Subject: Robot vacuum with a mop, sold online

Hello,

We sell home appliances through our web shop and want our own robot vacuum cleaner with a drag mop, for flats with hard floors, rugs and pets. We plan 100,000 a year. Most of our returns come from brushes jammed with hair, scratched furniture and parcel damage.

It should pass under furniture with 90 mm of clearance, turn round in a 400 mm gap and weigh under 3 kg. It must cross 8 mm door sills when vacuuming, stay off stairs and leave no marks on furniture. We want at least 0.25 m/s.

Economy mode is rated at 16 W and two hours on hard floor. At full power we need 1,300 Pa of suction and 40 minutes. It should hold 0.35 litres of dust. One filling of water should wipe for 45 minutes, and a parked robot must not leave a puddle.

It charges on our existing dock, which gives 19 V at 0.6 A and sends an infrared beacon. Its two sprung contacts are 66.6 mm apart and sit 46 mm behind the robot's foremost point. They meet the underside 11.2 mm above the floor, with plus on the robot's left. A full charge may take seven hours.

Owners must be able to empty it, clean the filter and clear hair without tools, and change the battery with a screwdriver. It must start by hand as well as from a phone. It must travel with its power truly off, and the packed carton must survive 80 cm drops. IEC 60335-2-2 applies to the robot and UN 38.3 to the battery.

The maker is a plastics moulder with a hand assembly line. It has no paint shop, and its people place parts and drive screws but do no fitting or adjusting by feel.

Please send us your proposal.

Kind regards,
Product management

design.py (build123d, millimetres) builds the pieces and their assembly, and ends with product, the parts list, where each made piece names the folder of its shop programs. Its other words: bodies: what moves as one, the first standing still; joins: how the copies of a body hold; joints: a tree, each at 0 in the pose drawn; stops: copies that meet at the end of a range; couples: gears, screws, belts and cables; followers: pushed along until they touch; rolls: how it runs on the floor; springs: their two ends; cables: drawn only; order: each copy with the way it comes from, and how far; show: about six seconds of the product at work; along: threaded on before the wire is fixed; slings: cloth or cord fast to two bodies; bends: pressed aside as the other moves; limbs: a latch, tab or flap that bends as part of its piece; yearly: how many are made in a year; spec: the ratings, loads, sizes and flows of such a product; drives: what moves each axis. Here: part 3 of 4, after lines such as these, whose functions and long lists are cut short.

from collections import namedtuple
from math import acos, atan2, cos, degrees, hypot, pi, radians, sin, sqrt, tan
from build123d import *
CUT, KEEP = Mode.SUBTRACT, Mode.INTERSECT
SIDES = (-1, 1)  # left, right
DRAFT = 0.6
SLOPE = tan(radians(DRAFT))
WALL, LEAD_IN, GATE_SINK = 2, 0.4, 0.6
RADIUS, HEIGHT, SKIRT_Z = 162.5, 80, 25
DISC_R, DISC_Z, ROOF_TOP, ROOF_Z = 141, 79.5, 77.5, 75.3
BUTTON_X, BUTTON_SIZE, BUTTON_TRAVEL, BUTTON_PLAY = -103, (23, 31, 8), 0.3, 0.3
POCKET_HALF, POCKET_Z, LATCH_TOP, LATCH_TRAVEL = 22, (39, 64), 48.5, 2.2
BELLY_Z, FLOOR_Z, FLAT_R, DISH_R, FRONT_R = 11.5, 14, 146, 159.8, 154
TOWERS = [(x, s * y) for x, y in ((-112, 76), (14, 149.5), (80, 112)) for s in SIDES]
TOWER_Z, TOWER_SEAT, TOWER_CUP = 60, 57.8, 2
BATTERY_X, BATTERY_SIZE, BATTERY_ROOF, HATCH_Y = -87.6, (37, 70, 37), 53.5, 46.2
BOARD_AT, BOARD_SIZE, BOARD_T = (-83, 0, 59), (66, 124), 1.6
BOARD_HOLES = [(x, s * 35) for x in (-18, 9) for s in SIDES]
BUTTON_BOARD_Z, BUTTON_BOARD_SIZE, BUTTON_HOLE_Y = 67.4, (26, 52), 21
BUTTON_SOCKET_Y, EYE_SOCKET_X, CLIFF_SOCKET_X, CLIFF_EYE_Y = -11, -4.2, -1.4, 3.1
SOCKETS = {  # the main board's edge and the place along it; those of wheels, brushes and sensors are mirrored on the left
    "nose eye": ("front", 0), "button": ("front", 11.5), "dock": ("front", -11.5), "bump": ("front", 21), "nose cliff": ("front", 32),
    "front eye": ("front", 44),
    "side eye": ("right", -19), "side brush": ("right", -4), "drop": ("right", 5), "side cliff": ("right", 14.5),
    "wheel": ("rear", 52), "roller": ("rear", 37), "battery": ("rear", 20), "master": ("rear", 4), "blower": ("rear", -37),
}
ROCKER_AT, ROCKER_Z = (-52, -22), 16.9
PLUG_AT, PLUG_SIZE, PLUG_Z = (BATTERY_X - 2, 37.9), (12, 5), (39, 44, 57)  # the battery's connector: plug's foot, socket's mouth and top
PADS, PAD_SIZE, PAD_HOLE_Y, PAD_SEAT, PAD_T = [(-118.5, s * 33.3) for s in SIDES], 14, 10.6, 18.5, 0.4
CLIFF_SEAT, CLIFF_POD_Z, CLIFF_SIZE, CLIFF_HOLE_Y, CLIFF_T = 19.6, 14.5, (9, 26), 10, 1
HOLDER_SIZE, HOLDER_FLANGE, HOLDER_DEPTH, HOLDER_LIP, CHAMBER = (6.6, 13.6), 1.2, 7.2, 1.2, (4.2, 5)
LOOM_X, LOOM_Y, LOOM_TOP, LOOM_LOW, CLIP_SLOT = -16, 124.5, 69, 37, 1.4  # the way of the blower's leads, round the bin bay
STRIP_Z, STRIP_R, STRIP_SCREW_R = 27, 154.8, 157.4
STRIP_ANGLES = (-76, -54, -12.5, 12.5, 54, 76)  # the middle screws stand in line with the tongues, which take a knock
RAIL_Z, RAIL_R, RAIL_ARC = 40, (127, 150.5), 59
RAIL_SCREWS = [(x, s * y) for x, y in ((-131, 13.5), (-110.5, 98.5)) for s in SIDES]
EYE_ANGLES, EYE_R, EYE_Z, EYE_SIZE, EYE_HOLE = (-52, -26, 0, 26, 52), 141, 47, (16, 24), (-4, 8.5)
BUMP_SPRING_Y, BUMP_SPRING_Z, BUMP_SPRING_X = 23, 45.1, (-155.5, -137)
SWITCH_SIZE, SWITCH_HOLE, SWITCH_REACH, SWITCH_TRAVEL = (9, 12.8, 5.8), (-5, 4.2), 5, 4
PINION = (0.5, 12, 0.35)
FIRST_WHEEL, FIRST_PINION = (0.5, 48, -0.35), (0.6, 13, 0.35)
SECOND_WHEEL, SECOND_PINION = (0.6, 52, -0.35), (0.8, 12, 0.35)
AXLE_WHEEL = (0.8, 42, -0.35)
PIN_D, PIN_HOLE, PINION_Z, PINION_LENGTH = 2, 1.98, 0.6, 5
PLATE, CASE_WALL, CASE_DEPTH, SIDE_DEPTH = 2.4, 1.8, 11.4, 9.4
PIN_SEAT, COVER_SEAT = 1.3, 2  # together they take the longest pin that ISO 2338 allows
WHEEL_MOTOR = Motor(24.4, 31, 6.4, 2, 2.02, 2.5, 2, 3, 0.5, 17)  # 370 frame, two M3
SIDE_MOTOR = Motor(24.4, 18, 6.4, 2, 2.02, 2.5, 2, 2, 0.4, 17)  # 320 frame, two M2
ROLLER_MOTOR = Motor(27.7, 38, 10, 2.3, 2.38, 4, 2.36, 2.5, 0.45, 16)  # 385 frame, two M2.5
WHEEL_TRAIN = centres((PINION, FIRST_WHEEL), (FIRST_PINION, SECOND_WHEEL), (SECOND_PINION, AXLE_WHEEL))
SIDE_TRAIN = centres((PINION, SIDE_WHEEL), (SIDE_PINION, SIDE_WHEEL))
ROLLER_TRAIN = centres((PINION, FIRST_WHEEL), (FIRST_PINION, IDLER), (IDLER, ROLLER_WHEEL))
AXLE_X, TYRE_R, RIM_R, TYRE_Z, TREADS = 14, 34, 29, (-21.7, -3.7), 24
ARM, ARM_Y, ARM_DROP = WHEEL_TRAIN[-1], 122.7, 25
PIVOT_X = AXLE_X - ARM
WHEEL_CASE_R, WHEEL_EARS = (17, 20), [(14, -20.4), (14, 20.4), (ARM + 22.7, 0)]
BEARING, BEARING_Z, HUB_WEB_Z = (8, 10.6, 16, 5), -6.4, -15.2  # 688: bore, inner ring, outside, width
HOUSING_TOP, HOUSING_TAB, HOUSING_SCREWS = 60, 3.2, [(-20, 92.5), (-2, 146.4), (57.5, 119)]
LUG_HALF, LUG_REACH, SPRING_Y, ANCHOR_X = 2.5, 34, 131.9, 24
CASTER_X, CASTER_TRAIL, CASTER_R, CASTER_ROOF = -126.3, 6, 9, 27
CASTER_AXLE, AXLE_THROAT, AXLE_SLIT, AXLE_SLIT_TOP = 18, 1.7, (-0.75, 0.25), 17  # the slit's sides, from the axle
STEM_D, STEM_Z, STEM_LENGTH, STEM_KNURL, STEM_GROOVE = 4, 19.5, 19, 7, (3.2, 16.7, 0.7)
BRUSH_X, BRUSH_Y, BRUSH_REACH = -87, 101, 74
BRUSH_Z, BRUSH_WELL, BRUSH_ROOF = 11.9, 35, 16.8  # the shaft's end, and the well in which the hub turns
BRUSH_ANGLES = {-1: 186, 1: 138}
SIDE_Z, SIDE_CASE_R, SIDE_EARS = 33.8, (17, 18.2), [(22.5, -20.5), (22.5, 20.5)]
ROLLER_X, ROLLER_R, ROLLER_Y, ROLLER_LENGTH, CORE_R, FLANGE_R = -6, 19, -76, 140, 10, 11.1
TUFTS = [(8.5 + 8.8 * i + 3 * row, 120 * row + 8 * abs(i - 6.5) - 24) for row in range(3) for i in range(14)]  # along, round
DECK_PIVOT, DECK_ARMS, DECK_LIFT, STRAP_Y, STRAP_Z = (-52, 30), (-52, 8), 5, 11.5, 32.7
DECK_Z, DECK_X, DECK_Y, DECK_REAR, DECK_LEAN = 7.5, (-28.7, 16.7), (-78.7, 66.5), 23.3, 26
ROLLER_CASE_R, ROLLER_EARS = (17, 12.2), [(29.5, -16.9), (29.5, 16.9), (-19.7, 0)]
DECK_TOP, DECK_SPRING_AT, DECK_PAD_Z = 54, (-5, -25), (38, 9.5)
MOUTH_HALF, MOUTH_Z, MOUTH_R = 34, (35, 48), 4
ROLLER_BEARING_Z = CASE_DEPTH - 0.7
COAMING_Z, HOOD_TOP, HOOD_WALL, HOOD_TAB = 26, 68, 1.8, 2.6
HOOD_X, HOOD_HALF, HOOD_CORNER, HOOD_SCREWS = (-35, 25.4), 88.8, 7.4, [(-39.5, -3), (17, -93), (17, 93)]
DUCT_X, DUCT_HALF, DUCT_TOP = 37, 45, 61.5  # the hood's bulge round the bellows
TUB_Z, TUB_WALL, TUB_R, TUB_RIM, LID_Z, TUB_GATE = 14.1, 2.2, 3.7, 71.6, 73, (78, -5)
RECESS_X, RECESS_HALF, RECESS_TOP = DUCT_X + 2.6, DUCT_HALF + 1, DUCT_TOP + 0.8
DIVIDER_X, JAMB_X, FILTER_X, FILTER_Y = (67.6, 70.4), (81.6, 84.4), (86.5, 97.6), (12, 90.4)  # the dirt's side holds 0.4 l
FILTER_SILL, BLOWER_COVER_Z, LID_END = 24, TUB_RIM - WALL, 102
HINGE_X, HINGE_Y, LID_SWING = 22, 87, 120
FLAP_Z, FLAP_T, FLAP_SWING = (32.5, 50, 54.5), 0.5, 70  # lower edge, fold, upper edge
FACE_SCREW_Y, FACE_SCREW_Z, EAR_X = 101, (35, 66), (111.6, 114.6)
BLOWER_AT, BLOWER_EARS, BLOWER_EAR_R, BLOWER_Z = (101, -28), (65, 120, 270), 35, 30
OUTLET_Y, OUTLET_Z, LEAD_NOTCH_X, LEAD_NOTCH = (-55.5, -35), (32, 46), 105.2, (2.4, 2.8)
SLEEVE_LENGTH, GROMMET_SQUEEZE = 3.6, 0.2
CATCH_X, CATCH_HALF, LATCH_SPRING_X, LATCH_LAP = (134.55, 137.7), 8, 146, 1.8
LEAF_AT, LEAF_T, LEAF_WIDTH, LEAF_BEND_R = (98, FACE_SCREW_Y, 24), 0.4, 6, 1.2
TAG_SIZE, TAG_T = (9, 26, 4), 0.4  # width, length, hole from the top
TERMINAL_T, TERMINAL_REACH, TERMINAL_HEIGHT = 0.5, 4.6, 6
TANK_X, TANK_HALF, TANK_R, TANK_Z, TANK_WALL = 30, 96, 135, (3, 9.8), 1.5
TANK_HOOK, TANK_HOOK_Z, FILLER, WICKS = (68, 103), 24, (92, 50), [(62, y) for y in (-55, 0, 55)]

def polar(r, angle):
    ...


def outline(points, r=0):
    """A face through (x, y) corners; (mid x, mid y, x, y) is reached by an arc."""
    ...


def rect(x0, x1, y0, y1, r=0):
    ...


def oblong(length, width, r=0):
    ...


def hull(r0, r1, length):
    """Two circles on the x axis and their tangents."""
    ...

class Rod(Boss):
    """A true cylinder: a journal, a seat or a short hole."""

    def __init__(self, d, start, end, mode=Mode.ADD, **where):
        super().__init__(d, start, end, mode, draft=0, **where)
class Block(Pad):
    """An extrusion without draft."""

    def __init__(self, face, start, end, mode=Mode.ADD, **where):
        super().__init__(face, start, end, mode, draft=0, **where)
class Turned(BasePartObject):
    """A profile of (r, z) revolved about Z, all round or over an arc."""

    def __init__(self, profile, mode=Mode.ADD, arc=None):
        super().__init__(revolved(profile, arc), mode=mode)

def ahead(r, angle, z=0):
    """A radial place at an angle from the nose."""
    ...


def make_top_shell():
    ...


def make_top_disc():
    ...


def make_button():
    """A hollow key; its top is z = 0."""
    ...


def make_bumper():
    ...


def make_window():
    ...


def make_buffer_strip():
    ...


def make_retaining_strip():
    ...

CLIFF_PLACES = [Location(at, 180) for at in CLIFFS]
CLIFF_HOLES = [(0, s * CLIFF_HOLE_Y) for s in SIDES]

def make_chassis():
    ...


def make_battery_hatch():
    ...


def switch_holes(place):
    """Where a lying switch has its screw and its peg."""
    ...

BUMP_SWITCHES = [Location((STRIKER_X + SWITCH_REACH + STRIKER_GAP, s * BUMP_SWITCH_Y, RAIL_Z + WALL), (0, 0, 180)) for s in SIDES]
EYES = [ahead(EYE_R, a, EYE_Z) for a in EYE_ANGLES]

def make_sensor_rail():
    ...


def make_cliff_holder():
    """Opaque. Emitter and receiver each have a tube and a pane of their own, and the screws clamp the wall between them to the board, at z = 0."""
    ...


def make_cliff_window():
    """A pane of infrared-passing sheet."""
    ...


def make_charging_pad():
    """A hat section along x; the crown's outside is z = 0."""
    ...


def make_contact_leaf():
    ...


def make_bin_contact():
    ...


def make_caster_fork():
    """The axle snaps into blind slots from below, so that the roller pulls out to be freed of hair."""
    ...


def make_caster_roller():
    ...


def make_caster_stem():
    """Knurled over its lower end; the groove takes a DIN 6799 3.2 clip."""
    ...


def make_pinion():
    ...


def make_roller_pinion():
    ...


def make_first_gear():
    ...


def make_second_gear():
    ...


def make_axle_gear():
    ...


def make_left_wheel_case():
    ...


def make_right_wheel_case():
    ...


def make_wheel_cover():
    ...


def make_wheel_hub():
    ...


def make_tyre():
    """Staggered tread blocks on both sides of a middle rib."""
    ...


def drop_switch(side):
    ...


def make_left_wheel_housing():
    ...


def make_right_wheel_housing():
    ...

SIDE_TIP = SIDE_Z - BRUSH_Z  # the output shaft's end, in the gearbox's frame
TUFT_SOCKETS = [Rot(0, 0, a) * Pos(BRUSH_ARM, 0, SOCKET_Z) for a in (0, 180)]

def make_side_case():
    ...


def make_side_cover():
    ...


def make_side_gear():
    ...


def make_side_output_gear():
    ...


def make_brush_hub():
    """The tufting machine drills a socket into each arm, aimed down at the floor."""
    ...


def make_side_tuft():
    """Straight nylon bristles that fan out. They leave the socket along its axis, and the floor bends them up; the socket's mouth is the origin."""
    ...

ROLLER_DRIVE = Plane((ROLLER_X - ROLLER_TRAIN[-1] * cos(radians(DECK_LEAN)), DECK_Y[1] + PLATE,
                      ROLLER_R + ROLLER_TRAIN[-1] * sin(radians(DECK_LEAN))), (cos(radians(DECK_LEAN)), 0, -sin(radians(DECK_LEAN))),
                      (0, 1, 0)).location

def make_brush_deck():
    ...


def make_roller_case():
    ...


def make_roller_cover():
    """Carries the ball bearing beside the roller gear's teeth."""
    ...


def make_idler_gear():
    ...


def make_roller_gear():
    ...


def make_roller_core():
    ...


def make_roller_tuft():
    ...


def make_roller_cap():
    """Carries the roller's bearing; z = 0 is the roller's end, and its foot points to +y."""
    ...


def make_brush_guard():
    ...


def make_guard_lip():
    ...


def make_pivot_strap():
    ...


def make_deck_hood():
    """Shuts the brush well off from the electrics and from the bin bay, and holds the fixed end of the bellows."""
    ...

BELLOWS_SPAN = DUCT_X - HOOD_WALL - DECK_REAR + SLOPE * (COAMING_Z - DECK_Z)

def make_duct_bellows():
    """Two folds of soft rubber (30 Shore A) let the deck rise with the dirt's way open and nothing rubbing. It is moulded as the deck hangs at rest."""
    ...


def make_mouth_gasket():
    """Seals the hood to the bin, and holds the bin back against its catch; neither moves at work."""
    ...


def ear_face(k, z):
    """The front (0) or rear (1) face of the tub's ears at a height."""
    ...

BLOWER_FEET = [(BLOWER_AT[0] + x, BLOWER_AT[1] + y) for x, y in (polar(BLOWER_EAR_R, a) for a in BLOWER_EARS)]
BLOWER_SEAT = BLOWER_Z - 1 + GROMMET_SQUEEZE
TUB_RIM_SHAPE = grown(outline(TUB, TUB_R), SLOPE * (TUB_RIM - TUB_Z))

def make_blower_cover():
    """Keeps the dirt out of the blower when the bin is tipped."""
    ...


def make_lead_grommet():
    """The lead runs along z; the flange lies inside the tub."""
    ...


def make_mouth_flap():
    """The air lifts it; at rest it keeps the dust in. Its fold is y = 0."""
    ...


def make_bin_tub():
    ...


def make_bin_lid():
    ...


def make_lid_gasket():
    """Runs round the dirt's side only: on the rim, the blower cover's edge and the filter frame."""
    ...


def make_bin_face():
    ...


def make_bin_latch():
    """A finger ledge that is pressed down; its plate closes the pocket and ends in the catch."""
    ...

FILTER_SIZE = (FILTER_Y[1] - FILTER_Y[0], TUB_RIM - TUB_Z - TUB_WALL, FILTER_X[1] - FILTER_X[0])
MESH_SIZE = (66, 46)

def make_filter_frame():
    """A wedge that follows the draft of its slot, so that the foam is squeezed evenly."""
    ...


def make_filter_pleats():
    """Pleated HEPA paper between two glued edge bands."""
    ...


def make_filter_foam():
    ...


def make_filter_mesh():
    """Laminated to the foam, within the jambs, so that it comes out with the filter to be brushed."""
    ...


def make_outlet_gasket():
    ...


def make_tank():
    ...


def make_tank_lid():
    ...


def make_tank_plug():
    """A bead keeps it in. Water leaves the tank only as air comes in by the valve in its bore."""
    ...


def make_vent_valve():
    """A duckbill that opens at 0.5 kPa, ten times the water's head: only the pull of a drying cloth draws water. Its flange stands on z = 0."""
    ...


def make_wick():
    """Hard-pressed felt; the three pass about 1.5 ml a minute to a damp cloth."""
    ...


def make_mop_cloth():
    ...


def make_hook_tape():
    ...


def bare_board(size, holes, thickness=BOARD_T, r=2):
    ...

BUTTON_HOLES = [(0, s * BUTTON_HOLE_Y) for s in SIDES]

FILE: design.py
EYE_HOLES = [(EYE_HOLE[0], s * EYE_HOLE[1]) for s in SIDES]


def make_main_board():
    return bare_board(BOARD_SIZE, BOARD_HOLES)


def make_button_board():
    return bare_board(BUTTON_BOARD_SIZE, BUTTON_HOLES)


def make_proximity_board():
    return bare_board(EYE_SIZE, EYE_HOLES)


def make_cliff_board():
    return bare_board(CLIFF_SIZE, CLIFF_HOLES, CLIFF_T)


# ---- Springs as (wire, outside, active coils, free length, fitted length)

WHEEL_SPRING = (0.8, 7, 32, 44.5, ANCHOR_X - PIVOT_X - LUG_HALF)  # lengths between lug and anchor, without the hooks
BUMPER_SPRING = (0.4, 6, 8, 22.5, BUMP_SPRING_X[1] - BUMP_SPRING_X[0])
DECK_SPRING = (0.45, 7.5, 6, 20, HOOD_TOP - WALL - DECK_TOP)
LATCH_SPRING = (0.45, 6, 4, 10.5, LATCH_TOP - WALL - POCKET_Z[0] - 0.15)


def coil(wire, outside, coils, free, fitted):
    with BuildPart() as spring:
        Rod(outside, 0, fitted)
        Rod(outside - 2 * wire, 0, fitted, CUT)
    return spring.part


def make_wheel_spring():
    return coil(*WHEEL_SPRING)


def make_bumper_spring():
    return coil(*BUMPER_SPRING)


def make_deck_spring():
    return coil(*DECK_SPRING)


def make_latch_spring():
    return coil(*LATCH_SPRING)


def make_battery_pad():
    with BuildPart() as pad:
        Block(oblong(24, 50, 2), 0, 4)
    return pad.part


# ---- Bought parts


def make_motor(motor, encoder=False):
    """A brushed motor's can; its face is z = 0."""
    d, length = motor.can, motor.length
    with BuildPart() as can:
        Rod(d, 0, -length)
        chamfer(can.edges().filter_by(GeomType.CIRCLE), 0.6)
        Rod(motor.boss, 0, 1.5)
        chamfer(can.edges().group_by(Axis.Z)[-1], LEAD_IN)
        Rod(6.4, -length, -length - 1)
        Block(rect(-1, 1, d / 2 - 3, d / 2 - 2.6), -length, -length - 2.4, both=True)
        if encoder:
            Rod(d - 1, -length - 1, -length - 2)
            Block(rect(-2, 2, -10.5, -8), -length - 2, -length - 4.6, both=True)  # Hall sensors
        Rod(motor.shaft + 0.1, 2, -length - 3, CUT)
        Rod(motor.screw, 0, -3.6, CUT, at=(0, motor.holes / 2), both=True)
    return can.part


def make_rotor(motor, encoder=False):
    length = motor.length
    with BuildPart() as rotor:
        Rod(motor.shaft, PLATE + PINION_Z + PINION_LENGTH, -length - (5 if encoder else 1))  # the press bears on its rear end
        Rod(motor.knurl, PLATE + PINION_Z, PLATE + PINION_Z + motor.grip)  # a straight knurl
        chamfer(rotor.edges().group_by(Axis.Z)[-1], 0.3)
        if encoder:
            Rod(14, -length - 2.5, -length - 5)  # magnet disc
    return rotor.part


def make_blower():
    nozzle = 28.9
    y0, y1 = (y - BLOWER_AT[1] for y in OUTLET_Y)
    with BuildPart() as case:
        Rod(59, 0, 18)
        Block(rect(0, nozzle, y0 - 2, y1 + 2), 0, 18)
        Rod(32, 0, -11)
        Rod(34, 18, 21)
        for angle in BLOWER_EARS:
            with Locations(Location(polar(BLOWER_EAR_R, angle), angle)):
                Block(outline([(-8, 4.6), (-8, -4.6), (0, -4.6), (4.6, 0, 0, 4.6)]), 0, 2)
                Rod(6, 0, 2, CUT)
        Rod(55, 2, 16, CUT)
        Block(rect(0, nozzle, y0, y1), 2, 16, CUT)
        with PolarLocations(0, 6):
            Block(outline([(4, 0.7), polar(15, 3), (*polar(15, 30), *polar(15, 57)), polar(4, 50)]), 16, 21, CUT)  # guarded inlet
        Rod(3.1, 2, -9, CUT)
    return case.part


def make_impeller():
    with BuildPart() as wheel:
        Rod(3, -8.8, 6)
        Rod(51, 2.5, 3.7)
        with PolarLocations(0, 9):
            Block(outline([polar(13, 30), (*polar(19, 10), *polar(25, 0)), polar(25, 2.5), (*polar(19, 13.5), *polar(13, 35))]), 3.7, 14.3)
        Turned([(15, 14.3), (25.5, 14.3), (25.5, 15.5), (15, 15.5)])
    return wheel.part


def make_grommet():
    with BuildPart() as grommet:
        Turned([(2, -1), (4.2, -1), (4.2, 0), (3, 0), (3, 2), (4.2, 2), (4.2, 3), (2, 3)])
    return grommet.part


def make_sleeve():
    """The screw clamps this, and its flange squeezes the grommet."""
    with BuildPart() as sleeve:
        Rod(4, 0, SLEEVE_LENGTH)
        Rod(8.4, SLEEVE_LENGTH, SLEEVE_LENGTH + 0.5)
        Rod(3.1, 0, SLEEVE_LENGTH + 0.5, CUT)
    return sleeve.part


def make_battery():
    """Four 18650 cells and their protection board, in a sleeve."""
    x, y, z = BATTERY_SIZE
    with BuildPart() as pack:
        Block(rect(-x / 2, x / 2, 0, z, 9.2), -y / 2, y / 2, axis="Y")
    return pack.part


def plug_section(grip=0):
    """Keyed by one cut corner."""
    x, y = (v / 2 - 0.7 + grip for v in PLUG_SIZE)
    return outline([(-x, -y), (x, -y), (x, y - 1), (x - 1, y), (-x, y)])


def make_battery_socket():
    _, mouth, top = PLUG_Z
    with BuildPart() as socket:
        Block(oblong(*PLUG_SIZE), mouth, BATTERY_ROOF)
        Block(oblong(*(v + 2 for v in PLUG_SIZE)), BATTERY_ROOF, top)
        Block(plug_section(), mouth, mouth + 6, CUT)
    return socket.part


def make_battery_plug():
    foot, mouth, _ = PLUG_Z
    with BuildPart() as plug:
        Block(oblong(*PLUG_SIZE), foot, mouth)
        Block(plug_section(0.02), mouth, mouth + 6)
    return plug.part


def make_switch():
    """A lying detector switch; the plunger comes out of the face x = 0."""
    length, width, height = SWITCH_SIZE
    with BuildPart() as body:
        Block(rect(-length, 0, -width / 2, width / 2, 0.5), 0, height)
        Block(rect(-length - 2.5, -length, 2, 3.5), 2.7, 3.1, both=True)
        Rod(2.3, 0, height, CUT, at=SWITCH_HOLE, both=True)
        Rod(2.5, 0, -SWITCH_TRAVEL - 3, CUT, axis="X", at=(0, height / 2))
    return body.part


def make_switch_plunger():
    with BuildPart() as plunger:
        Rod(2.4, -3, SWITCH_REACH, axis="X", at=(0, SWITCH_SIZE[2] / 2))
    return plunger.part


def make_start_switch():
    with BuildPart() as body:
        Block(oblong(6, 6), 0, 3.4)
        Rod(3.6, 3.4, 2.2, CUT)
    return body.part


def make_start_plunger():
    with BuildPart() as plunger:
        Rod(3.5, 2.2 + BUTTON_TRAVEL, 4.3)
    return plunger.part


def make_rocker():
    with BuildPart() as rocker:
        Block(oblong(21, 15), 0, 2)
        Block(oblong(19, 12.7), 0, -11)
        Block(outline([(-8.3, 2), (8.3, 2), (8.3, 5.1), (-8.3, 2.1)]), -5, 5, axis="Y")
        with Locations((-3.5, 0), (3.5, 0)):
            Block(oblong(0.8, 4.8), -11, -17.1)
    return rocker.part


def make_screw(d, length):
    """A pan head screw: thread-forming, or M2 to M3."""
    head, height, point = {2.9: (5.5, 2.4, 2.3), 2.2: (4.2, 1.8, 1.8), 2: (4, 1.6, 0.25), 2.5: (5, 2.1, 0.25), 3: (5.6, 2.4, 0.25)}[d]
    tip = d / 2 - point if point < 1 else 0.1 * d
    with BuildPart() as screw:
        Turned([(0, -length), (tip, -length), (d / 2, point - length), (d / 2, 0), (head / 2, 0), (head / 2, 0.55 * height), (0.32 * head, height),
                (0, height)])
        with PolarLocations(0, 2, 0, 180):
            Block(oblong(0.5 * head, 0.12 * head), height, 0.45 * height, CUT)
    return screw.part


def make_countersunk_screw():
    """ISO 7050, 2.9 x 9.5; the head's top is z = 0."""
    with BuildPart() as screw:
        Turned([(0, -9.5), (0.3, -9.5), (1.45, -7.2), (1.45, -1.3), (2.75, 0), (0, 0)])
        with PolarLocations(0, 2, 0, 180):
            Block(oblong(2.7, 0.65), 0, -1.2, CUT)
    return screw.part


def make_pin(length):
    with BuildPart() as pin:
        Rod(PIN_D, 0, length)
        chamfer(pin.edges().filter_by(GeomType.CIRCLE), 0.3)
    return pin.part


def make_ring(inside, outside):
    with BuildPart() as ring:
        Rod(outside, 0, BEARING[3])
        Rod(inside, 0, BEARING[3], CUT)
    return ring.part


def make_terminal():
    """An angled ring terminal, crimped to its lead; the barrel stands up on +x."""
    with BuildPart() as terminal:
        Block(hull(2.8, 1.2, TERMINAL_REACH), 0, TERMINAL_T)
        Rod(2.3, TERMINAL_T, TERMINAL_HEIGHT, at=(TERMINAL_REACH, 0))
        Rod(1.4, 2, TERMINAL_HEIGHT, CUT, at=(TERMINAL_REACH, 0))
        Rod(3.1, 0, TERMINAL_T, CUT)
    return terminal.part


def make_clip():
    with BuildPart() as clip:
        Rod(7, 0, 0.6)
        Rod(STEM_GROOVE[0], 0, 0.6, CUT)
        Block(rect(0, 4, -1.35, 1.35), 0, 0.6, CUT)
    return clip.part


# ---- Places

FLIP = Rot(180, 0, 0)
ON_X = Rot(0, 90, 0)  # turns z onto +x
ARMS = [Plane((PIVOT_X, s * ARM_Y, TYRE_R), (1, 0, 0), (0, s, 0)).location for s in SIDES]
AXLES = [arm * Pos(ARM, 0) for arm in ARMS]
SIDE_DRIVES = [Plane((BRUSH_X, s * (BRUSH_Y - SIDE_TRAIN[-1]), SIDE_Z), (0, s, 0), (0, 0, -1)).location for s in SIDES]
BRUSHES = [Location((BRUSH_X, s * BRUSH_Y, BRUSH_Z), (0, 0, BRUSH_ANGLES[s])) for s in SIDES]
ROLLER = ROLLER_DRIVE * Pos(ROLLER_TRAIN[-1], 0, ROLLER_Y - DECK_Y[1] - PLATE)
ROLLER_TUFTS = [ROLLER * Rot(0, 0, angle) * Pos(0, 0, z) * ON_X for z, angle in TUFTS]
SIDE_TUFTS = [brush * socket for brush in BRUSHES for socket in TUFT_SOCKETS]
SWITCHES = [*BUMP_SWITCHES, *(drop_switch(s) for s in SIDES)]
CLIFF_BOARDS = [place * Pos(0, 0, CLIFF_SEAT + HOLDER_FLANGE) for place in CLIFF_PLACES]
BUTTON_BOARD = Pos(BUTTON_X, 0, BUTTON_BOARD_Z)
BLOWER = Pos(*BLOWER_AT, BLOWER_Z)
COVER_Z = CASE_DEPTH + PLATE


def upright(x, y, z, lean=0):
    """A place on a wall across the robot: x runs to the right, y up, z to the rear."""
    return Pos(x, y, z) * Rot(0, lean, 0) * Plane.YZ.location


FILTER = upright(FILTER_X[0], sum(FILTER_Y) / 2, TUB_Z + TUB_WALL, -DRAFT) * Pos(0, FILTER_SIZE[1] / 2)
FLAP = upright(RECESS_X + TUB_WALL - SLOPE * (FLAP_Z[1] - TUB_Z - TUB_WALL), 0, FLAP_Z[1], -DRAFT)
LEAD_Z = BLOWER_COVER_Z - LEAD_NOTCH[1] / 2
LEAD_GROMMETS = [Plane((LEAD_NOTCH_X, s * (TUB_RIM_SHAPE.bounding_box().max.Y - TUB_WALL), LEAD_Z), (-s, 0, 0), (0, s, 0)).location for s in SIDES]
EAR_SCREWS = [upright(ear_face(0, z), s * FACE_SCREW_Y, z, -DRAFT) * FLIP for z in FACE_SCREW_Z for s in SIDES]

TAGS = [upright(ear_face(0, FACE_SCREW_Z[1]), s * FACE_SCREW_Y, FACE_SCREW_Z[1], -DRAFT) * Pos(0, 0, -TAG_T) for s in SIDES]
PAD_TERMINALS = [Location((x, y - s * PAD_HOLE_Y, PAD_SEAT + PAD_T), (0, 0, 180)) for s, (x, y) in zip(SIDES, PADS)]
LEAF_TERMINALS = [Location((LEAF_AT[0], s * LEAF_AT[1], LEAF_AT[2] + LEAF_T), (0, 0, 180)) for s in SIDES]
BIN_TERMINALS = [place * Pos(0, 0, TAG_T) * Rot(0, 0, 90) for place in EAR_SCREWS[2:]]
mouth_z, outlet_z = sum(MOUTH_Z) / 2, sum(OUTLET_Z) / 2

if __name__ == "__main__":
    screw, long_screw = make_screw(2.9, 9.5), make_screw(2.9, 22)
    small_screw, switch_screw = make_screw(2.2, 6.5), make_screw(2.2, 13)
    pin, short_pin, hinge_pin = make_pin(14), make_pin(12), make_pin(8)
    inner_ring, outer_ring = make_ring(*BEARING[:2]), make_ring(BEARING[1] + 0.2, BEARING[2])
    bearings = [*(axle * Pos(0, 0, BEARING_Z) for axle in AXLES), ROLLER, ROLLER_DRIVE * Pos(ROLLER_TRAIN[2], 0, ROLLER_BEARING_Z)]

    def each(places, piece):
        return [place * piece for place in places]

    def motor_screws(boxes, motor):
        return each([box * Pos(0, s * motor.holes / 2) for box in boxes for s in SIDES], make_screw(motor.screw, 5))

    assembly = Compound(
        children=[
            Location() * make_chassis(),  # Chassis-1
            Location() * make_top_shell(),  # Top shell-1
            Location() * make_top_disc(),  # Top disc-1
            *each([Pos(*at, TOWER_SEAT) * FLIP for at in TOWERS], screw),  # Shell screw
            Pos(BUTTON_X, 0, DISC_Z) * make_button(),  # Button-1
            BUTTON_BOARD * make_button_board(),  # Button board-1
            BUTTON_BOARD * Pos(0, 0, BOARD_T) * make_start_switch(),  # Start switch-1
            BUTTON_BOARD * Pos(0, 0, BOARD_T) * make_start_plunger(),  # Start switch plunger-1
            *each([BUTTON_BOARD * Pos(*at) * FLIP for at in BUTTON_HOLES], small_screw),  # Button board screw
            Location() * make_bumper(),  # Bumper-1
            Location() * make_window(),  # Sensor window-1
            Location() * make_buffer_strip(),  # Buffer strip-1
            Location() * make_retaining_strip(),  # Retaining strip-1
            *each([ahead(STRIP_SCREW_R, a, SKIRT_Z) * FLIP for a in STRIP_ANGLES], small_screw),  # Strip screw
            *each([Pos(BUMP_SPRING_X[0], s * BUMP_SPRING_Y, BUMP_SPRING_Z) * ON_X for s in SIDES], make_bumper_spring()),  # Bumper spring
            Location() * make_sensor_rail(),  # Sensor rail-1
            *each([Pos(*at, RAIL_Z + WALL) for at in RAIL_SCREWS], screw),  # Rail screw
            *each(EYES, make_proximity_board()),  # Proximity board
            *each([eye * Pos(*EYE_HOLES[0], BOARD_T) for eye in EYES], small_screw),  # Proximity screw
            *each(SWITCHES, make_switch()),  # Detector switch
            *each(SWITCHES, make_switch_plunger()),  # Switch plunger
            *each([Pos(*switch_holes(place)[k == 3]) * Pos(0, 0, SWITCH_SIZE[2]) for k, place in enumerate(SWITCHES)], switch_screw),  # Switch screw
            *each(CLIFF_BOARDS, make_cliff_holder()),  # Cliff holder
            *each([place * Pos(0, s * CLIFF_EYE_Y, HOLDER_LIP - HOLDER_DEPTH) for place in CLIFF_BOARDS for s in SIDES], make_cliff_window()),  # Cliff window
            *each(CLIFF_BOARDS, make_cliff_board()),  # Cliff board
            *each([place * Pos(*at, CLIFF_T) for place in CLIFF_BOARDS for at in CLIFF_HOLES], small_screw),  # Cliff screw
            *each([Location((*at, BELLY_Z - 0.3), (0, 0, 90)) for at in PADS], make_charging_pad()),  # Charging pad
            *each([Pos(x, y + s * PAD_HOLE_Y, PAD_SEAT + PAD_T + TERMINAL_T * (s * y < 0)) for x, y in PADS for s in SIDES], small_screw),  # Pad screw
            *each(PAD_TERMINALS + LEAF_TERMINALS + BIN_TERMINALS, make_terminal()),  # Ring terminal
            Location((*ROCKER_AT, ROCKER_Z), (0, 0, 90)) * FLIP * make_rocker(),  # Master switch-1
            Pos(*BOARD_AT) * make_main_board(),  # Main board-1
            *each([Pos(*BOARD_AT) * Pos(*at, BOARD_T) for at in BOARD_HOLES], small_screw),  # Board screw
            Pos(BATTERY_X, 0, BELLY_Z) * make_battery(),  # Battery-1
            Pos(BATTERY_X, 0, BATTERY_ROOF - 6.2) * make_battery_pad(),  # Battery pad-1
            Pos(BATTERY_X, 0, BELLY_Z) * make_battery_hatch(),  # Battery hatch-1
            *each([Pos(BATTERY_X, s * HATCH_Y, BELLY_Z - WALL) * FLIP for s in SIDES], make_countersunk_screw()),  # Hatch screw
            Pos(*PLUG_AT) * make_battery_socket(),  # Battery socket-1
            Pos(*PLUG_AT) * make_battery_plug(),  # Battery plug-1
            Pos(CASTER_X, 0) * make_caster_fork(),  # Caster fork-1
            Pos(CASTER_X, 0, STEM_Z) * make_caster_stem(),  # Caster stem-1
            Pos(CASTER_X, 0, STEM_Z + STEM_GROOVE[1] + 0.05) * make_clip(),  # Caster clip-1
            Pos(CASTER_X + CASTER_TRAIL, 0, CASTER_R) * Rot(90, 0, 0) * make_caster_roller(),  # Caster roller-1
            Pos(CASTER_X + CASTER_TRAIL, CASTER_AXLE / 2, CASTER_R) * Rot(90, 0, 0) * make_pin(CASTER_AXLE),  # Caster axle-1
            *each([box * Pos(0, 0, PINION_Z) for box in ARMS + SIDE_DRIVES], make_pinion()),  # Pinion
            ROLLER_DRIVE * Pos(0, 0, PINION_Z) * make_roller_pinion(),  # Roller pinion-1
            *motor_screws(ARMS, WHEEL_MOTOR),  # Wheel motor screw
            *motor_screws(SIDE_DRIVES, SIDE_MOTOR),  # Side motor screw
            *motor_screws([ROLLER_DRIVE], ROLLER_MOTOR),  # Roller motor screw
            *each([box * Pos(WHEEL_TRAIN[0], 0) for box in (*ARMS, ROLLER_DRIVE)], make_first_gear()),  # First gear
            *each([box * Pos(x, 0, -PIN_SEAT) for box, train in ((ARMS[0], WHEEL_TRAIN), (ARMS[1], WHEEL_TRAIN), (ROLLER_DRIVE, ROLLER_TRAIN)) for x in train[:2]], pin),  # Gear pin
            *each(bearings, inner_ring),  # Bearing inner ring
            *each(bearings, outer_ring),  # Bearing outer ring
            *each([arm * Pos(0, 0, -PLATE) for arm in ARMS], make_motor(WHEEL_MOTOR, True)),  # Wheel motor
            *each([arm * Pos(0, 0, -PLATE) for arm in ARMS], make_rotor(WHEEL_MOTOR, True)),  # Wheel motor rotor
            ARMS[0] * make_left_wheel_case(),  # Left wheel case-1
            ARMS[1] * make_right_wheel_case(),  # Right wheel case-1
            *each(ARMS, make_wheel_cover()),  # Wheel cover
            *each([arm * Pos(*ear, COVER_Z) for arm in ARMS for ear in WHEEL_EARS] + [ROLLER_DRIVE * Pos(*ROLLER_EARS[2], COVER_Z)], screw),  # Cover screw
            *each([arm * Pos(WHEEL_TRAIN[1], 0) for arm in ARMS], make_second_gear()),  # Second gear
            *each(AXLES, make_axle_gear()),  # Axle gear
            *each(AXLES, make_wheel_hub()),  # Wheel hub
            *each(AXLES, make_tyre()),  # Tyre
            *each([axle * Pos(0, 0, HUB_WEB_Z) * FLIP for axle in AXLES], screw),  # Hub screw
            Location() * make_left_wheel_housing(),  # Left wheel housing-1
            Location() * make_right_wheel_housing(),  # Right wheel housing-1
            *each([Pos(x, s * y, TYRE_R + HOUSING_TAB) for s in SIDES for x, y in HOUSING_SCREWS], screw),  # Housing screw
            *each([Pos(PIVOT_X + LUG_HALF, s * SPRING_Y, TYRE_R + LUG_REACH) * ON_X for s in SIDES], make_wheel_spring()),  # Wheel spring
            *each([box * Pos(0, 0, -PLATE) for box in SIDE_DRIVES], make_motor(SIDE_MOTOR)),  # Side motor
            *each([box * Pos(0, 0, -PLATE) for box in SIDE_DRIVES], make_rotor(SIDE_MOTOR)),  # Side motor rotor
            *each(SIDE_DRIVES, make_side_case()),  # Side case
            *each(SIDE_DRIVES, make_side_cover()),  # Side cover
            *each([box * Pos(SIDE_TRAIN[0], 0) for box in SIDE_DRIVES], make_side_gear()),  # Side gear
            *each([box * Pos(SIDE_TRAIN[0], 0, -PIN_SEAT) for box in SIDE_DRIVES], short_pin),  # Side gear pin
            *each([brush * Pos(0, 0, SIDE_TIP) * FLIP for brush in BRUSHES], make_side_output_gear()),  # Side output gear
            *each([box * Pos(*ear, -PLATE) * FLIP for box in SIDE_DRIVES for ear in SIDE_EARS], long_screw),  # Side drive screw
            *each(BRUSHES, make_brush_hub()),  # Brush hub
            *each(SIDE_TUFTS, make_side_tuft()),  # Side bristle tuft
            Location() * make_brush_deck(),  # Brush deck-1
            Pos(*DECK_SPRING_AT, DECK_TOP) * make_deck_spring(),  # Deck spring-1
            ROLLER_DRIVE * Pos(0, 0, -PLATE) * make_motor(ROLLER_MOTOR),  # Roller motor-1
            ROLLER_DRIVE * Pos(0, 0, -PLATE) * make_rotor(ROLLER_MOTOR),  # Roller motor rotor-1
            ROLLER_DRIVE * make_roller_case(),  # Roller case-1
            ROLLER_DRIVE * make_roller_cover(),  # Roller cover-1
            ROLLER_DRIVE * Pos(ROLLER_TRAIN[1], 0) * make_idler_gear(),  # Idler gear-1
            ROLLER_DRIVE * Pos(ROLLER_TRAIN[2], 0) * make_roller_gear(),  # Roller gear-1
            *each([ROLLER_DRIVE * Pos(*ear, COVER_Z) for ear in ROLLER_EARS[:2]], long_screw),  # Roller drive screw
            ROLLER * make_roller_core(),  # Roller core-1
            *each(ROLLER_TUFTS, make_roller_tuft()),  # Roller bristle tuft
            Plane((ROLLER_X, ROLLER_Y, ROLLER_R), (1, 0, 0), (0, 1, 0)).location * make_roller_cap(),  # Roller cap-1
            Location() * make_brush_guard(),  # Brush guard-1
            upright(11, 0, 0) * make_guard_lip(),  # Guard lip-1
            Pos(DECK_REAR - SLOPE * (mouth_z - DECK_Z) + BELLOWS_SPAN / 2, 0, mouth_z) * make_duct_bellows(),  # Duct bellows-1
            Location() * make_deck_hood(),  # Deck hood-1
            *each([Pos(*at, COAMING_Z + HOOD_TAB) for at in HOOD_SCREWS], screw),  # Hood screw
            upright(DUCT_X - SLOPE * (mouth_z - COAMING_Z), 0, mouth_z, -DRAFT) * make_mouth_gasket(),  # Mouth gasket-1
            *each([Pos(DECK_PIVOT[0], y, STRAP_Z) for y in DECK_ARMS], make_pivot_strap()),  # Pivot strap
            *each([Pos(DECK_PIVOT[0], y + s * STRAP_Y, STRAP_Z + WALL) for y in DECK_ARMS for s in SIDES], screw),  # Strap screw
            Location() * make_bin_tub(),  # Bin tub-1
            Location() * make_blower_cover(),  # Blower cover-1
            Location() * make_bin_lid(),  # Bin lid-1
            Pos(0, 0, LID_Z - 2) * make_lid_gasket(),  # Lid gasket-1
            *each([Pos(HINGE_X, s * (HINGE_Y + 4), TUB_RIM) * Rot(90 * s, 0, 0) for s in SIDES], hinge_pin),  # Lid pin
            Location() * make_bin_face(),  # Bin face-1
            Location() * make_bin_latch(),  # Bin latch-1
            Pos(LATCH_SPRING_X, 0, POCKET_Z[0] + 0.15) * make_latch_spring(),  # Latch spring-1
            *each([place * Pos(0, 0, (TAG_T + TERMINAL_T) * (k > 1)) for k, place in enumerate(EAR_SCREWS)], screw),  # Face screw
            *each(TAGS, make_bin_contact()),  # Bin contact
            *each([Pos(LEAF_AT[0], s * LEAF_AT[1], LEAF_AT[2]) for s in SIDES], make_contact_leaf()),  # Contact leaf
            *each([place * Pos(0, 0, TERMINAL_T) for place in LEAF_TERMINALS], small_screw),  # Leaf screw
            FILTER * make_filter_frame(),  # Filter frame-1
            FILTER * make_filter_pleats(),  # Filter pleats-1
            FILTER * Pos(0, 0, -3) * make_filter_foam(),  # Filter foam-1
            FILTER * Pos(0, (FILTER_SIZE[1] - MESH_SIZE[1]) / 2 - 1, -3.3) * make_filter_mesh(),  # Filter mesh-1
            BLOWER * make_blower(),  # Blower-1
            BLOWER * make_impeller(),  # Blower impeller-1
            *each([Pos(*at, BLOWER_Z) for at in BLOWER_FEET], make_grommet()),  # Blower grommet
            *each([Pos(*at, BLOWER_SEAT) for at in BLOWER_FEET], make_sleeve()),  # Blower sleeve
            *each([Pos(*at, BLOWER_SEAT + SLEEVE_LENGTH + 0.5) for at in BLOWER_FEET], make_screw(2.9, 13)),  # Blower screw
            *each(LEAD_GROMMETS, make_lead_grommet()),  # Lead grommet
            FLAP * make_mouth_flap(),  # Mouth flap-1
            upright(BLOWER_AT[0] + 28.9, sum(OUTLET_Y) / 2, outlet_z) * make_outlet_gasket(),  # Outlet gasket-1
            Location() * make_tank(),  # Water tank-1
            Location() * make_tank_lid(),  # Tank lid-1
            Pos(*FILLER, TANK_Z[1] + TANK_WALL) * make_tank_plug(),  # Tank plug-1
            Pos(*FILLER, TANK_Z[1] + TANK_WALL + 1.6) * make_vent_valve(),  # Vent valve-1
            *each([Pos(*at, TANK_Z[0] - 1.4) for at in WICKS], make_wick()),  # Wick
            *each([Pos(x, 0, TANK_Z[0] - 1) for x in (44, 108)], make_hook_tape()),  # Cloth fastener
            Location() * make_mop_cloth(),  # Mop cloth-1
        ]
    )


# ---- Wiring
# Rails
#   VMOT    14.4 V, 3.1 A running, 6.2 A with every drive at its limit; pack -> 8.5 A plug -> 8 A fuse -> master switch, which cuts every drive
#           (battery and master leads, 18 AWG on 10 A plugs)
#   BLOWER  7 to 12 V, 1.7 A   AP63200 converter on VMOT; its voltage sets the suction, and it limits the current into a short
#   +3V3    3.3 V 0.5 A        AP63203 converter, fed through diodes from VMOT or from the dock; it shuts down before the pack's protection does
#   DOCK    19 V 0.6 A         charging pads -> BQ24650 charger -> fuse -> pack (dock leads). It starts by itself, precharges a flat pack,
#           and holds 0.49 A, 16.8 V and the thermistor's limits without the controller
# Loads and inputs; the 12 V motors run on pulse-width modulation, each on a DRV8870 bridge that limits its current
#   wheel motors, 0.49 A (0.4 N m)   their Hall encoders go to the controller (wheel harnesses)
#   side motors, 0.22 A (0.1 N m)    the controller reads their current and stops a wound-up brush (side brush leads). Both are wired alike,
#                                    red on pin 1 for clockwise as seen on the shaft; the left bridge runs in reverse
#   roller motor, 2.75 A (0.2 N m)   likewise, after 0.5 s at the limit (roller leads)
#   blower, 20 W                     (blower leads, contact leaves, bin contacts, bin leads; ring terminals at each contact)
#   cliff and proximity boards       analogue inputs, beacon inputs and one switch for all emitters (sensor harnesses)
#   bump and drop switches           inputs with pull-ups (switch leads)
#   start and stop button            input and two lamp outputs (button harness)
# Mean power, of which the pack gives 34 Wh
#   economy, hard floor   blower at 7.5 V 5.3 W, wheels 3, roller 4.5, side brushes 1.5, logic 1.5: 16 W, 2.1 h
#   boost, carpet         blower at 12 V 21 W, wheels 10, roller 10, side brushes 3, logic 1.5: 45 W, 0.75 h

POLES = ((-1, "red plastic"), (1, "black plastic"))
BOARD_FRONT, BOARD_REAR, BOARD_SIDE = BOARD_AT[0] - BOARD_SIZE[0] / 2, BOARD_AT[0] + BOARD_SIZE[0] / 2, BOARD_SIZE[1] / 2
LOOM_Z = BOARD_AT[2] + BOARD_T + 2.2
GH_PITCH, PH_PITCH = 1.25, 2  # JST sockets
cables = []


def lead(d, finish, *corners, side=1, on="chassis", to=None):
    """A cable that runs straight between corners and rounds them; to: the body that carries its far end."""
    points = [Vector(x, side * y, z) for x, y, z in corners]
    ways = [(b - a).normalized() for a, b in zip(points, points[1:])]
    through = [(points[0], ways[0])]
    for corner, before, after in zip(points[1:], ways, ways[1:]):
        half = radians(before.get_angle(after)) / 2
        r = max(3.3 * d, 3 / tan(half))
        crest = corner + (after - before).normalized() * r * (1 / cos(half) - 1)
        through += [(corner - before * r * tan(half), before), (crest, (before + after).normalized()), (corner + after * r * tan(half), after)]
    rows = [[on, *([round(v, 2) for v in vector] for vector in row)] for row in (*through, (points[-1], ways[-1]))]
    rows[-1][0] = to or on
    cables.append({"d": d, "finish": finish, "through": rows})


def leaving(name, run, across=0, inset=0):
    """A wire's end in a socket of the main board, and its first corner."""
    edge, at = SOCKETS[name]
    if edge == "right":
        return ((BOARD_AT[0] + at + across, BOARD_SIDE + v, LOOM_Z) for v in (-inset, run))
    x, out = (BOARD_FRONT, -1) if edge == "front" else (BOARD_REAR, 1)
    return ((x + out * v, at + across, LOOM_Z) for v in (-inset, run))


def point_of(place, x=0, y=0, z=0):
    return tuple((place * Pos(x, y, z)).position)


def eye_socket(place, across):
    return (point_of(place, EYE_SOCKET_X, across, z) for z in (LOOM_Z - EYE_Z, BOARD_T + 4.2))


def cliff_socket(place, z, across):
    x, y, top = point_of(place, CLIFF_SOCKET_X, across, CLIFF_T + 4.2)
    return (x, y, z), (x, y, top)


def barrel(place, run):
    """The corner above a ring terminal, and the lead's end in its barrel."""
    return (point_of(place, TERMINAL_REACH, 0, TERMINAL_HEIGHT + v) for v in (run, -1))


for pole, colour in POLES:
    off = 0.6 * pole
    lead(1.1, colour, next(leaving("nose eye", 0, off)), *eye_socket(EYES[2], -off))
    lead(1.1, colour, *leaving("button", 6 + off, off),
         *((BOARD_FRONT - run, BUTTON_SOCKET_Y - off, BUTTON_BOARD_Z + BOARD_T + 1.5) for run in (6 + off, 0)))
    lead(1.1, colour, *leaving("nose cliff", 6, off), (-121, 7 + off, 34), (-138, 7 + off, 34), *cliff_socket(CLIFF_BOARDS[0], 34, -off))
    for side, arm in zip(SIDES, ("left arm", "right arm")):
        lead(1.1, colour, *leaving("front eye", 6 - off, off), *eye_socket(EYES[1], -off), side=side)
        lead(1.1, colour, *leaving("side eye", 7, off), *eye_socket(EYES[0], -off), side=side)
        lead(1.1, colour, next(leaving("side cliff", 0, off)), *cliff_socket(CLIFF_BOARDS[2], LOOM_Z, off), side=side)
        x, y = PIVOT_X + 3 - pole, ARM_Y - PLATE - WHEEL_MOTOR.length - 2.8
        lead(1.6, colour, *leaving("wheel", 11 - pole, 3 * pole), (x, y, LOOM_Z + 2), (x - 2.5, y, TYRE_R + 11), side=side, to=arm)
        x, y, z = point_of(SIDE_DRIVES[1], 1, -side * pole * (SIDE_MOTOR.can / 2 - 2.8), -PLATE - SIDE_MOTOR.length - 1.4)
        lead(1, colour, *leaving("side brush", 13, side * GH_PITCH if pole < 0 else 0), (x, y + 8, z), (x, y, z), side=side)
        x, y, z = point_of(BUMP_SWITCHES[1], -SWITCH_SIZE[0] - 2.5, -pole * 2.75, SWITCH_SIZE[2] / 2)
        lead(0.8, colour, *leaving("bump", 10, off), (x + 6, y, z), (x, y, z), side=side)
        x, y, z = point_of(drop_switch(1), -SWITCH_SIZE[0] - 1.5, pole * 2.75, SWITCH_SIZE[2] / 2 + 0.2)
        lead(0.8, colour, *leaving("drop", 7, off), (x, y, z + 8), (x, y, z), side=side)
# The battery's plus, thermistor and minus: from the board to the socket, and a pigtail long enough to draw the pack out and unplug it
for k, d, colour in ((-1, 1.7, "red plastic"), (0, 1, "white plastic"), (1, 1.7, "black plastic")):
    x, y, z, back = PLUG_AT[0] + 3 * k, PLUG_AT[1], BATTERY_ROOF + 2.2, BATTERY_X + 14 - 2 * k
    lead(d, colour, *leaving("battery", 8, 4 * k, 2), (BOARD_REAR + 8, 6 + 4 * k, z), (x, 20 + 2 * k, z), (x, y - PLUG_SIZE[1] / 2 - 1, z))
    lead(d, colour, (x, y, PLUG_Z[0]), (x, y, 20 + 2 * k), (back, y, 20 + 2 * k), (back, (BATTERY_SIZE[1] + d) / 2, 40))
for pole, colour in POLES:
    x, y = ROCKER_AT[0], ROCKER_AT[1] + 3.5 * pole
    lead(1.7, colour, *leaving("master", 8, 2 * pole, 2), (x + 10, y, 50), (x, y, 42), (x, y, ROCKER_Z + 17.1))
    x, y, z = point_of(ROLLER_DRIVE, 1, pole * (ROLLER_MOTOR.can / 2 - 2.8), -PLATE - ROLLER_MOTOR.length - 1.8)
    lead(1.3, colour, *leaving("roller", 11 + pole, -1.25 * pole), (BOARD_REAR + 11 + pole, y, 58), (BOARD_REAR + 11 + pole, y, z), (x, y, z),
         to="deck")
    lead(1, colour, *leaving("dock", 6, PH_PITCH * pole), *barrel(PAD_TERMINALS[pole > 0], 21))
    # Through the clips on hood and wheel housing, outside the bin bay, to the contact leaves; inside the bin from its contacts to the blower
    start, corner = leaving("blower", 4, pole)
    y, out, leaf = start[1], pole * LOOM_Y, pole * LEAF_AT[1]
    lead(1.3, colour, start, corner, (HOOD_X[0] - 4, y, LOOM_TOP), (LOOM_X, y, LOOM_TOP), (LOOM_X, out, LOOM_TOP), (58, out, LOOM_TOP),
         (64, leaf, 54), (72, leaf, LOOM_LOW), *barrel(LEAF_TERMINALS[pole > 0], LOOM_LOW - LEAF_AT[2] - LEAF_T - TERMINAL_HEIGHT))
    (x, y), z = BLOWER_AT, BLOWER_Z - 6
    corner, end = barrel(BIN_TERMINALS[pole > 0], 6)
    lead(1.2, colour, (x + 7, y + 14.4 * pole, z), (x + 7, 78 * pole, z), (LEAD_NOTCH_X, 80 * pole, LEAD_Z), (LEAD_NOTCH_X, 105 * pole, LEAD_Z),
         (corner[0] - 2, 107 * pole, LEAD_Z), (corner[0] - 2, *corner[1:]), end, on="bin")


# ---- Product

WHITE, GREY, BLACK, NATURAL = "#f2f0ec plastic", "#3a3b3e plastic", "black plastic", "#e9e6da plastic"
UP, DOWN, FRONT, REAR, ACROSS = [0, 0, 1], [0, 0, -1], [-1, 0, 0], [1, 0, 0], [0, 1, 0]
HANDS = ("left", "right")
BLOWER_UNIT = "brushless DC motor with blower wheel, 12 V 20 W 1500 Pa 18000 rpm, with driver and Hall sensor; its speed follows the supply from 7 V"


def made(name, material, finish, **more):
    return {name: {"folder": name.lower().replace(" ", "_"), "material": material, "finish": finish, **more}}


def bought(what, *names, **more):
    return {name: {"bought": what, **more} for name in names}


def bought_motor(name, motor, what, grams):
    """Can, rotor and mounting screws; these have a locking patch"""
    holes = [{"male": False, "d": motor.screw, "pitch": motor.pitch, "from": [0, y, 0], "to": [0, y, -3.6]} for y in (-motor.holes / 2, motor.holes / 2)]
    can = bought(what, name, material="steel", finish="zinc steel", grams=grams, threads=holes)
    return can | bought(what, name + " rotor", material="steel", finish="steel") | bought(f"ISO7045 M{motor.screw}x5", name + " screw")


def copies(name, first, last=None):
    return [f"{name}-{k}" for k in range(first, (last or first) + 1)]


def put(names, way=None, travel=20, **more):
    return {"put": [names] if isinstance(names, str) else names, **({"from": list(way), "travel": travel} if way else {}), **more}


def spot(place, x=0, y=0, z=0):
    return [round(v, 3) for v in (place * Pos(x, y, z)).position]


def way_of(place, x=0, y=0, z=0):
    return [round(a - b, 4) for a, b in zip((place * Pos(x, y, z)).position, place.position)]


pieces = {}

for entry in (
    made("Chassis", "ABS", GREY),
    *(made(name, "ABS", WHITE) for name in ("Top shell", "Top disc", "Bumper", "Bin face", "Bin latch")),
    made("Button", "PC", WHITE),
    made("Sensor window", "PC", "#0b0b0e plastic"),
    made("Cliff window", "PC", "#0b0b0e plastic"),
    made("Buffer strip", "rubber EPDM", "#bdbab2 rubber"),
    *(made(name, "ABS", GREY) for name in ("Retaining strip", "Battery hatch", "Brush deck", "Brush guard", "Pivot strap", "Roller core",
        "Wheel hub")),
    *(made(name, "ABS", BLACK) for name in ("Sensor rail", "Cliff holder", "Deck hood", "Left wheel housing", "Right wheel housing")),
    *(made(name, "PA6-GF30", BLACK) for name in ("Left wheel case", "Right wheel case")),
    *(made(name, "PA6", BLACK) for name in ("Wheel cover", "Side case", "Side cover", "Roller case", "Roller cover")),
    *(made(name, "ABS", "#8d9196 plastic") for name in ("Bin tub", "Bin lid", "Blower cover", "Water tank", "Tank lid")),
    made("Filter frame", "ABS", WHITE),
    *(made(name, "acetal (POM)", NATURAL) for name in ("First gear", "Axle gear", "Side output gear", "Roller gear", "Roller cap")),
    *(made(name, "PA6", NATURAL) for name in ("Second gear", "Side gear", "Idler gear", "Caster roller")),
    made("Caster fork", "acetal (POM)", BLACK),
    made("Brush hub", "PP", WHITE),
    made("Tyre", "TPE", "black rubber"),
    made("Tank plug", "silicone", "grey rubber"),
    *(made(name, "rubber", "black rubber") for name in ("Guard lip", "Mouth flap", "Lead grommet", "Duct bellows")),
    *(made(name, "foam", "black foam") for name in ("Mouth gasket", "Lid gasket", "Outlet gasket", "Filter foam", "Battery pad")),
    made("Wick", "felt", "white felt"),
    made("Mop cloth", "fabric", "grey fabric"),
    *(made(name, "brass C360", "brass") for name in ("Pinion", "Roller pinion")),
    made("Caster stem", "cold-heading steel C10C", "nickel"),
    made("Charging pad", "brass C260", "nickel"),
    made("Bin contact", "brass C260", "gold"),
    made("Contact leaf", "phosphor bronze", "gold", flexible=True),
    *(made(name, "spring steel", "steel") for name in ("Wheel spring", "Bumper spring", "Deck spring", "Latch spring")),
    *(made(name, "FR4", "green") for name in ("Main board", "Button board", "Proximity board", "Cliff board")),
    bought_motor("Wheel motor", WHEEL_MOTOR, "brushed DC motor 370, 12 V 5 W 4800 rpm, with Hall encoder and suppression capacitor", 57),
    bought_motor("Side motor", SIDE_MOTOR, "brushed DC motor 320, 12 V 1.5 W 5100 rpm, with suppression capacitor", 31),
    bought_motor("Roller motor", ROLLER_MOTOR, "brushed DC motor 385, 12 V 10 W 9600 rpm, with suppression capacitor", 78),
    bought(BLOWER_UNIT, "Blower", material="PBT", finish=BLACK, grams=85),
    bought(BLOWER_UNIT, "Blower impeller", material="PBT", finish=NATURAL, grams=22),
    bought("Li-ion battery pack 14.4 V 2.6 Ah, 4 x 18650, with protection board and thermistor", "Battery", finish="blue plastic", grams=195),
    bought("detector switch 30 V 0.1 A, 4 mm travel, closes at 0.8 mm", "Detector switch", "Switch plunger", material="PBT", finish=BLACK),
    bought("tactile switch 6 x 6 x 4.3, 12 V 50 mA", "Start switch", "Start switch plunger", material="PBT", finish=BLACK),
    bought("SWITCH rocker", "Master switch"),
    bought("keyed 3-way socket, 3 mm pitch, 8.5 A a pin, for panel mounting", "Battery socket", material="PA6", finish=NATURAL),
    bought("keyed 3-way plug, 3 mm pitch, 8.5 A a pin", "Battery plug", material="PA6", finish=NATURAL),
    bought("angled crimp ring terminal 3 mm, for 0.5 mm2, tinned", "Ring terminal", material="brass", finish="tin"),
    bought("silicone duckbill valve 3 mm, opens at 0.5 kPa", "Vent valve", material="silicone", finish="grey rubber"),
    bought("rubber grommet 4 x 6 x 2", "Blower grommet", material="rubber", finish="black rubber"),
    bought("flanged grommet sleeve 3.1 x 4 x 3.6", "Blower sleeve", material="steel", finish="zinc steel"),
    bought("HEPA pleat pack H11, 74 x 51 x 10", "Filter pleats", material="paper", finish="white", grams=6),
    bought("polyester filter mesh 66 x 46", "Filter mesh", material="fabric", finish="white fabric"),
    bought("hook and loop tape 14 x 110, self-adhesive hook side", "Cloth fastener", material="fabric", finish="white fabric"),
    bought("nylon bristle tuft 2.8 x 68", "Side bristle tuft", material="PA6", finish="#cfc8b8 plastic", flexible=True),
    bought("nylon bristle tuft 2.6 x 12.4", "Roller bristle tuft", material="PA6", finish="#cfc8b8 plastic", flexible=True),
    bought("BEARING 688", "Bearing inner ring", "Bearing outer ring"),
    bought("DIN6799 3.2", "Caster clip"),
    bought("ISO2338 2x14", "Gear pin"),
    bought("ISO2338 2x12", "Side gear pin"),
    bought("hinge pin 2 x 8, knurled at one end", "Lid pin", material="stainless steel", finish="steel"),
    bought("ISO2338 2x18", "Caster axle"),
    bought("TAPPING 2.9x9.5", "Shell screw", "Rail screw", "Cover screw", "Hub screw", "Housing screw", "Strap screw", "Hood screw",
           "Face screw"),
    bought("TAPPING 2.9x13", "Blower screw"),
    bought("countersunk tapping screw ISO 7050 2.9 x 9.5", "Hatch screw", material="steel", finish="zinc steel",
           threads=[{"male": True, "d": 2.9, "pitch": -1.06, "from": [0, 0, -1.3], "to": [0, 0, -9.5]}]),
    bought("TAPPING 2.9x22", "Side drive screw", "Roller drive screw"),
    bought("TAPPING 2.2x6.5", "Button board screw", "Strip screw", "Proximity screw", "Cliff screw", "Pad screw", "Board screw",
           "Leaf screw"),
    bought("TAPPING 2.2x13", "Switch screw"),
):
    pieces |= entry

bodies, joins, joints, stops, couples, followers, springs, drives, order = {"chassis": ["Chassis-1"]}, [], [], [], [], [], [], [], []


def hinge(name, on, members, at, axis, **more):
    bodies[name] = members
    joints.append({"name": name, "type": "hinge", "on": on, "moves": name, "at": at, "axis": axis, **more})


def slide(name, on, members, at, axis, span, **more):
    bodies[name] = members
    joints.append({"name": name, "type": "slide", "on": on, "moves": name, "at": at, "axis": axis, "range": span, **more})


def stop(joint, at, a, b):
    stops.append({"joint": joint, "at": at, "between": [a, b]})


def mesh(follower, driver, small, large, between):
    couples.append({"follows": follower, "drive": driver, "ratio": -large[1] / small[1], "between": between})


def motor_steps(name, k, pinion, case, out):
    """Screws the gear case to motor k, and presses the pinion on."""
    joins.append([pinion, f"{name} rotor-{k}", "press"])
    return [put([f"{name}-{k}", f"{name} rotor-{k}"]), put(case, out, 16), put(copies(f"{name} screw", 2 * k - 1, 2 * k), out, 18),
            put(pinion, out, 14)]


# Drive wheels
for k, (side, hand, arm) in enumerate(zip(SIDES, HANDS, ARMS), 1):
    case, housing, out, inward = f"{hand.title()} wheel case-1", f"{hand.title()} wheel housing-1", [0, side, 0], [0, -side, 0]
    pins, cover_screws = copies("Gear pin", 2 * k - 1, 2 * k), copies("Cover screw", 3 * k - 2, 3 * k)
    rings = [f"Bearing inner ring-{k}", f"Bearing outer ring-{k}"]
    swing, wheel = f"{hand} arm", f"{hand} wheel"
    hinge(swing, "chassis", [case, f"Wheel cover-{k}", f"Wheel motor-{k}", rings[1], *pins, *cover_screws,
                             *copies("Wheel motor screw", 2 * k - 1, 2 * k)],
          spot(arm), ACROSS, range=[0, ARM_DROP], lifted=True)
    hinge(wheel, swing, [f"Wheel hub-{k}", f"Tyre-{k}", f"Axle gear-{k}", f"Hub screw-{k}", rings[0]], spot(arm, ARM), [0, -1, 0])
    hinge(f"{hand} second gear", swing, [f"Second gear-{k}"], spot(arm, WHEEL_TRAIN[1]), [0, -1, 0])
    hinge(f"{hand} first gear", swing, [f"First gear-{k}"], spot(arm, WHEEL_TRAIN[0]), [0, -1, 0])
    hinge(f"{hand} wheel rotor", swing, [f"Wheel motor rotor-{k}", f"Pinion-{k}"], spot(arm), [0, -1, 0])
    mesh(f"{hand} second gear", wheel, SECOND_PINION, AXLE_WHEEL, [f"Second gear-{k}", f"Axle gear-{k}"])
    mesh(f"{hand} first gear", f"{hand} second gear", FIRST_PINION, SECOND_WHEEL, [f"First gear-{k}", f"Second gear-{k}"])
    mesh(f"{hand} wheel rotor", f"{hand} first gear", PINION, FIRST_WHEEL, [f"Pinion-{k}", f"First gear-{k}"])
    drives.append({"joint": wheel, "by": [f"Wheel motor-{k}", f"Wheel motor rotor-{k}"], "rated": 0.15, "peak": 0.4, "speed": 510})
    stop(swing, 0, case, housing)
    stop(swing, ARM_DROP, case, housing)
    spring_z = TYRE_R + LUG_REACH
    springs.append({"copy": f"Wheel spring-{k}", "from": [swing, [PIVOT_X + LUG_HALF, side * SPRING_Y, spring_z]],
                    "to": ["chassis", [ANCHOR_X, side * SPRING_Y, spring_z]]})
    slide(f"{hand} drop switch", "chassis", [f"Switch plunger-{k + 2}"], spot(SWITCHES[k + 1], z=SWITCH_SIZE[2] / 2), REAR, [0, SWITCH_TRAVEL])
    followers.append({"joint": f"{hand} drop switch", "between": [f"Switch plunger-{k + 2}", case], "toward": -1})
    joins += [[rings[1], case, "press"], [f"Tyre-{k}", f"Wheel hub-{k}", "overmould"]]
    order.append({"group": f"{hand} tyre", "steps": [put(f"Wheel hub-{k}"), put(f"Tyre-{k}", in_place="poured")]})
    order.append({"group": f"{hand} drive", "steps": [
        *motor_steps("Wheel motor", k, f"Pinion-{k}", case, out), put(rings, inward, 8), put(pins, out, 16), put(f"Axle gear-{k}", out, 28),
        put(f"First gear-{k}", out, 14), put(f"Second gear-{k}", out, 14),
        put(f"Wheel cover-{k}", out, 6), put(cover_screws, out, 12), put(f"@{hand} tyre", inward, 14), put(f"Hub screw-{k}", inward, 18)]})
    order.append({"group": f"{hand} housing",
                  "steps": [put(housing), put([f"Detector switch-{k + 2}", f"Switch plunger-{k + 2}"], UP, 8), put(f"Switch screw-{k + 2}", UP, 15)]})
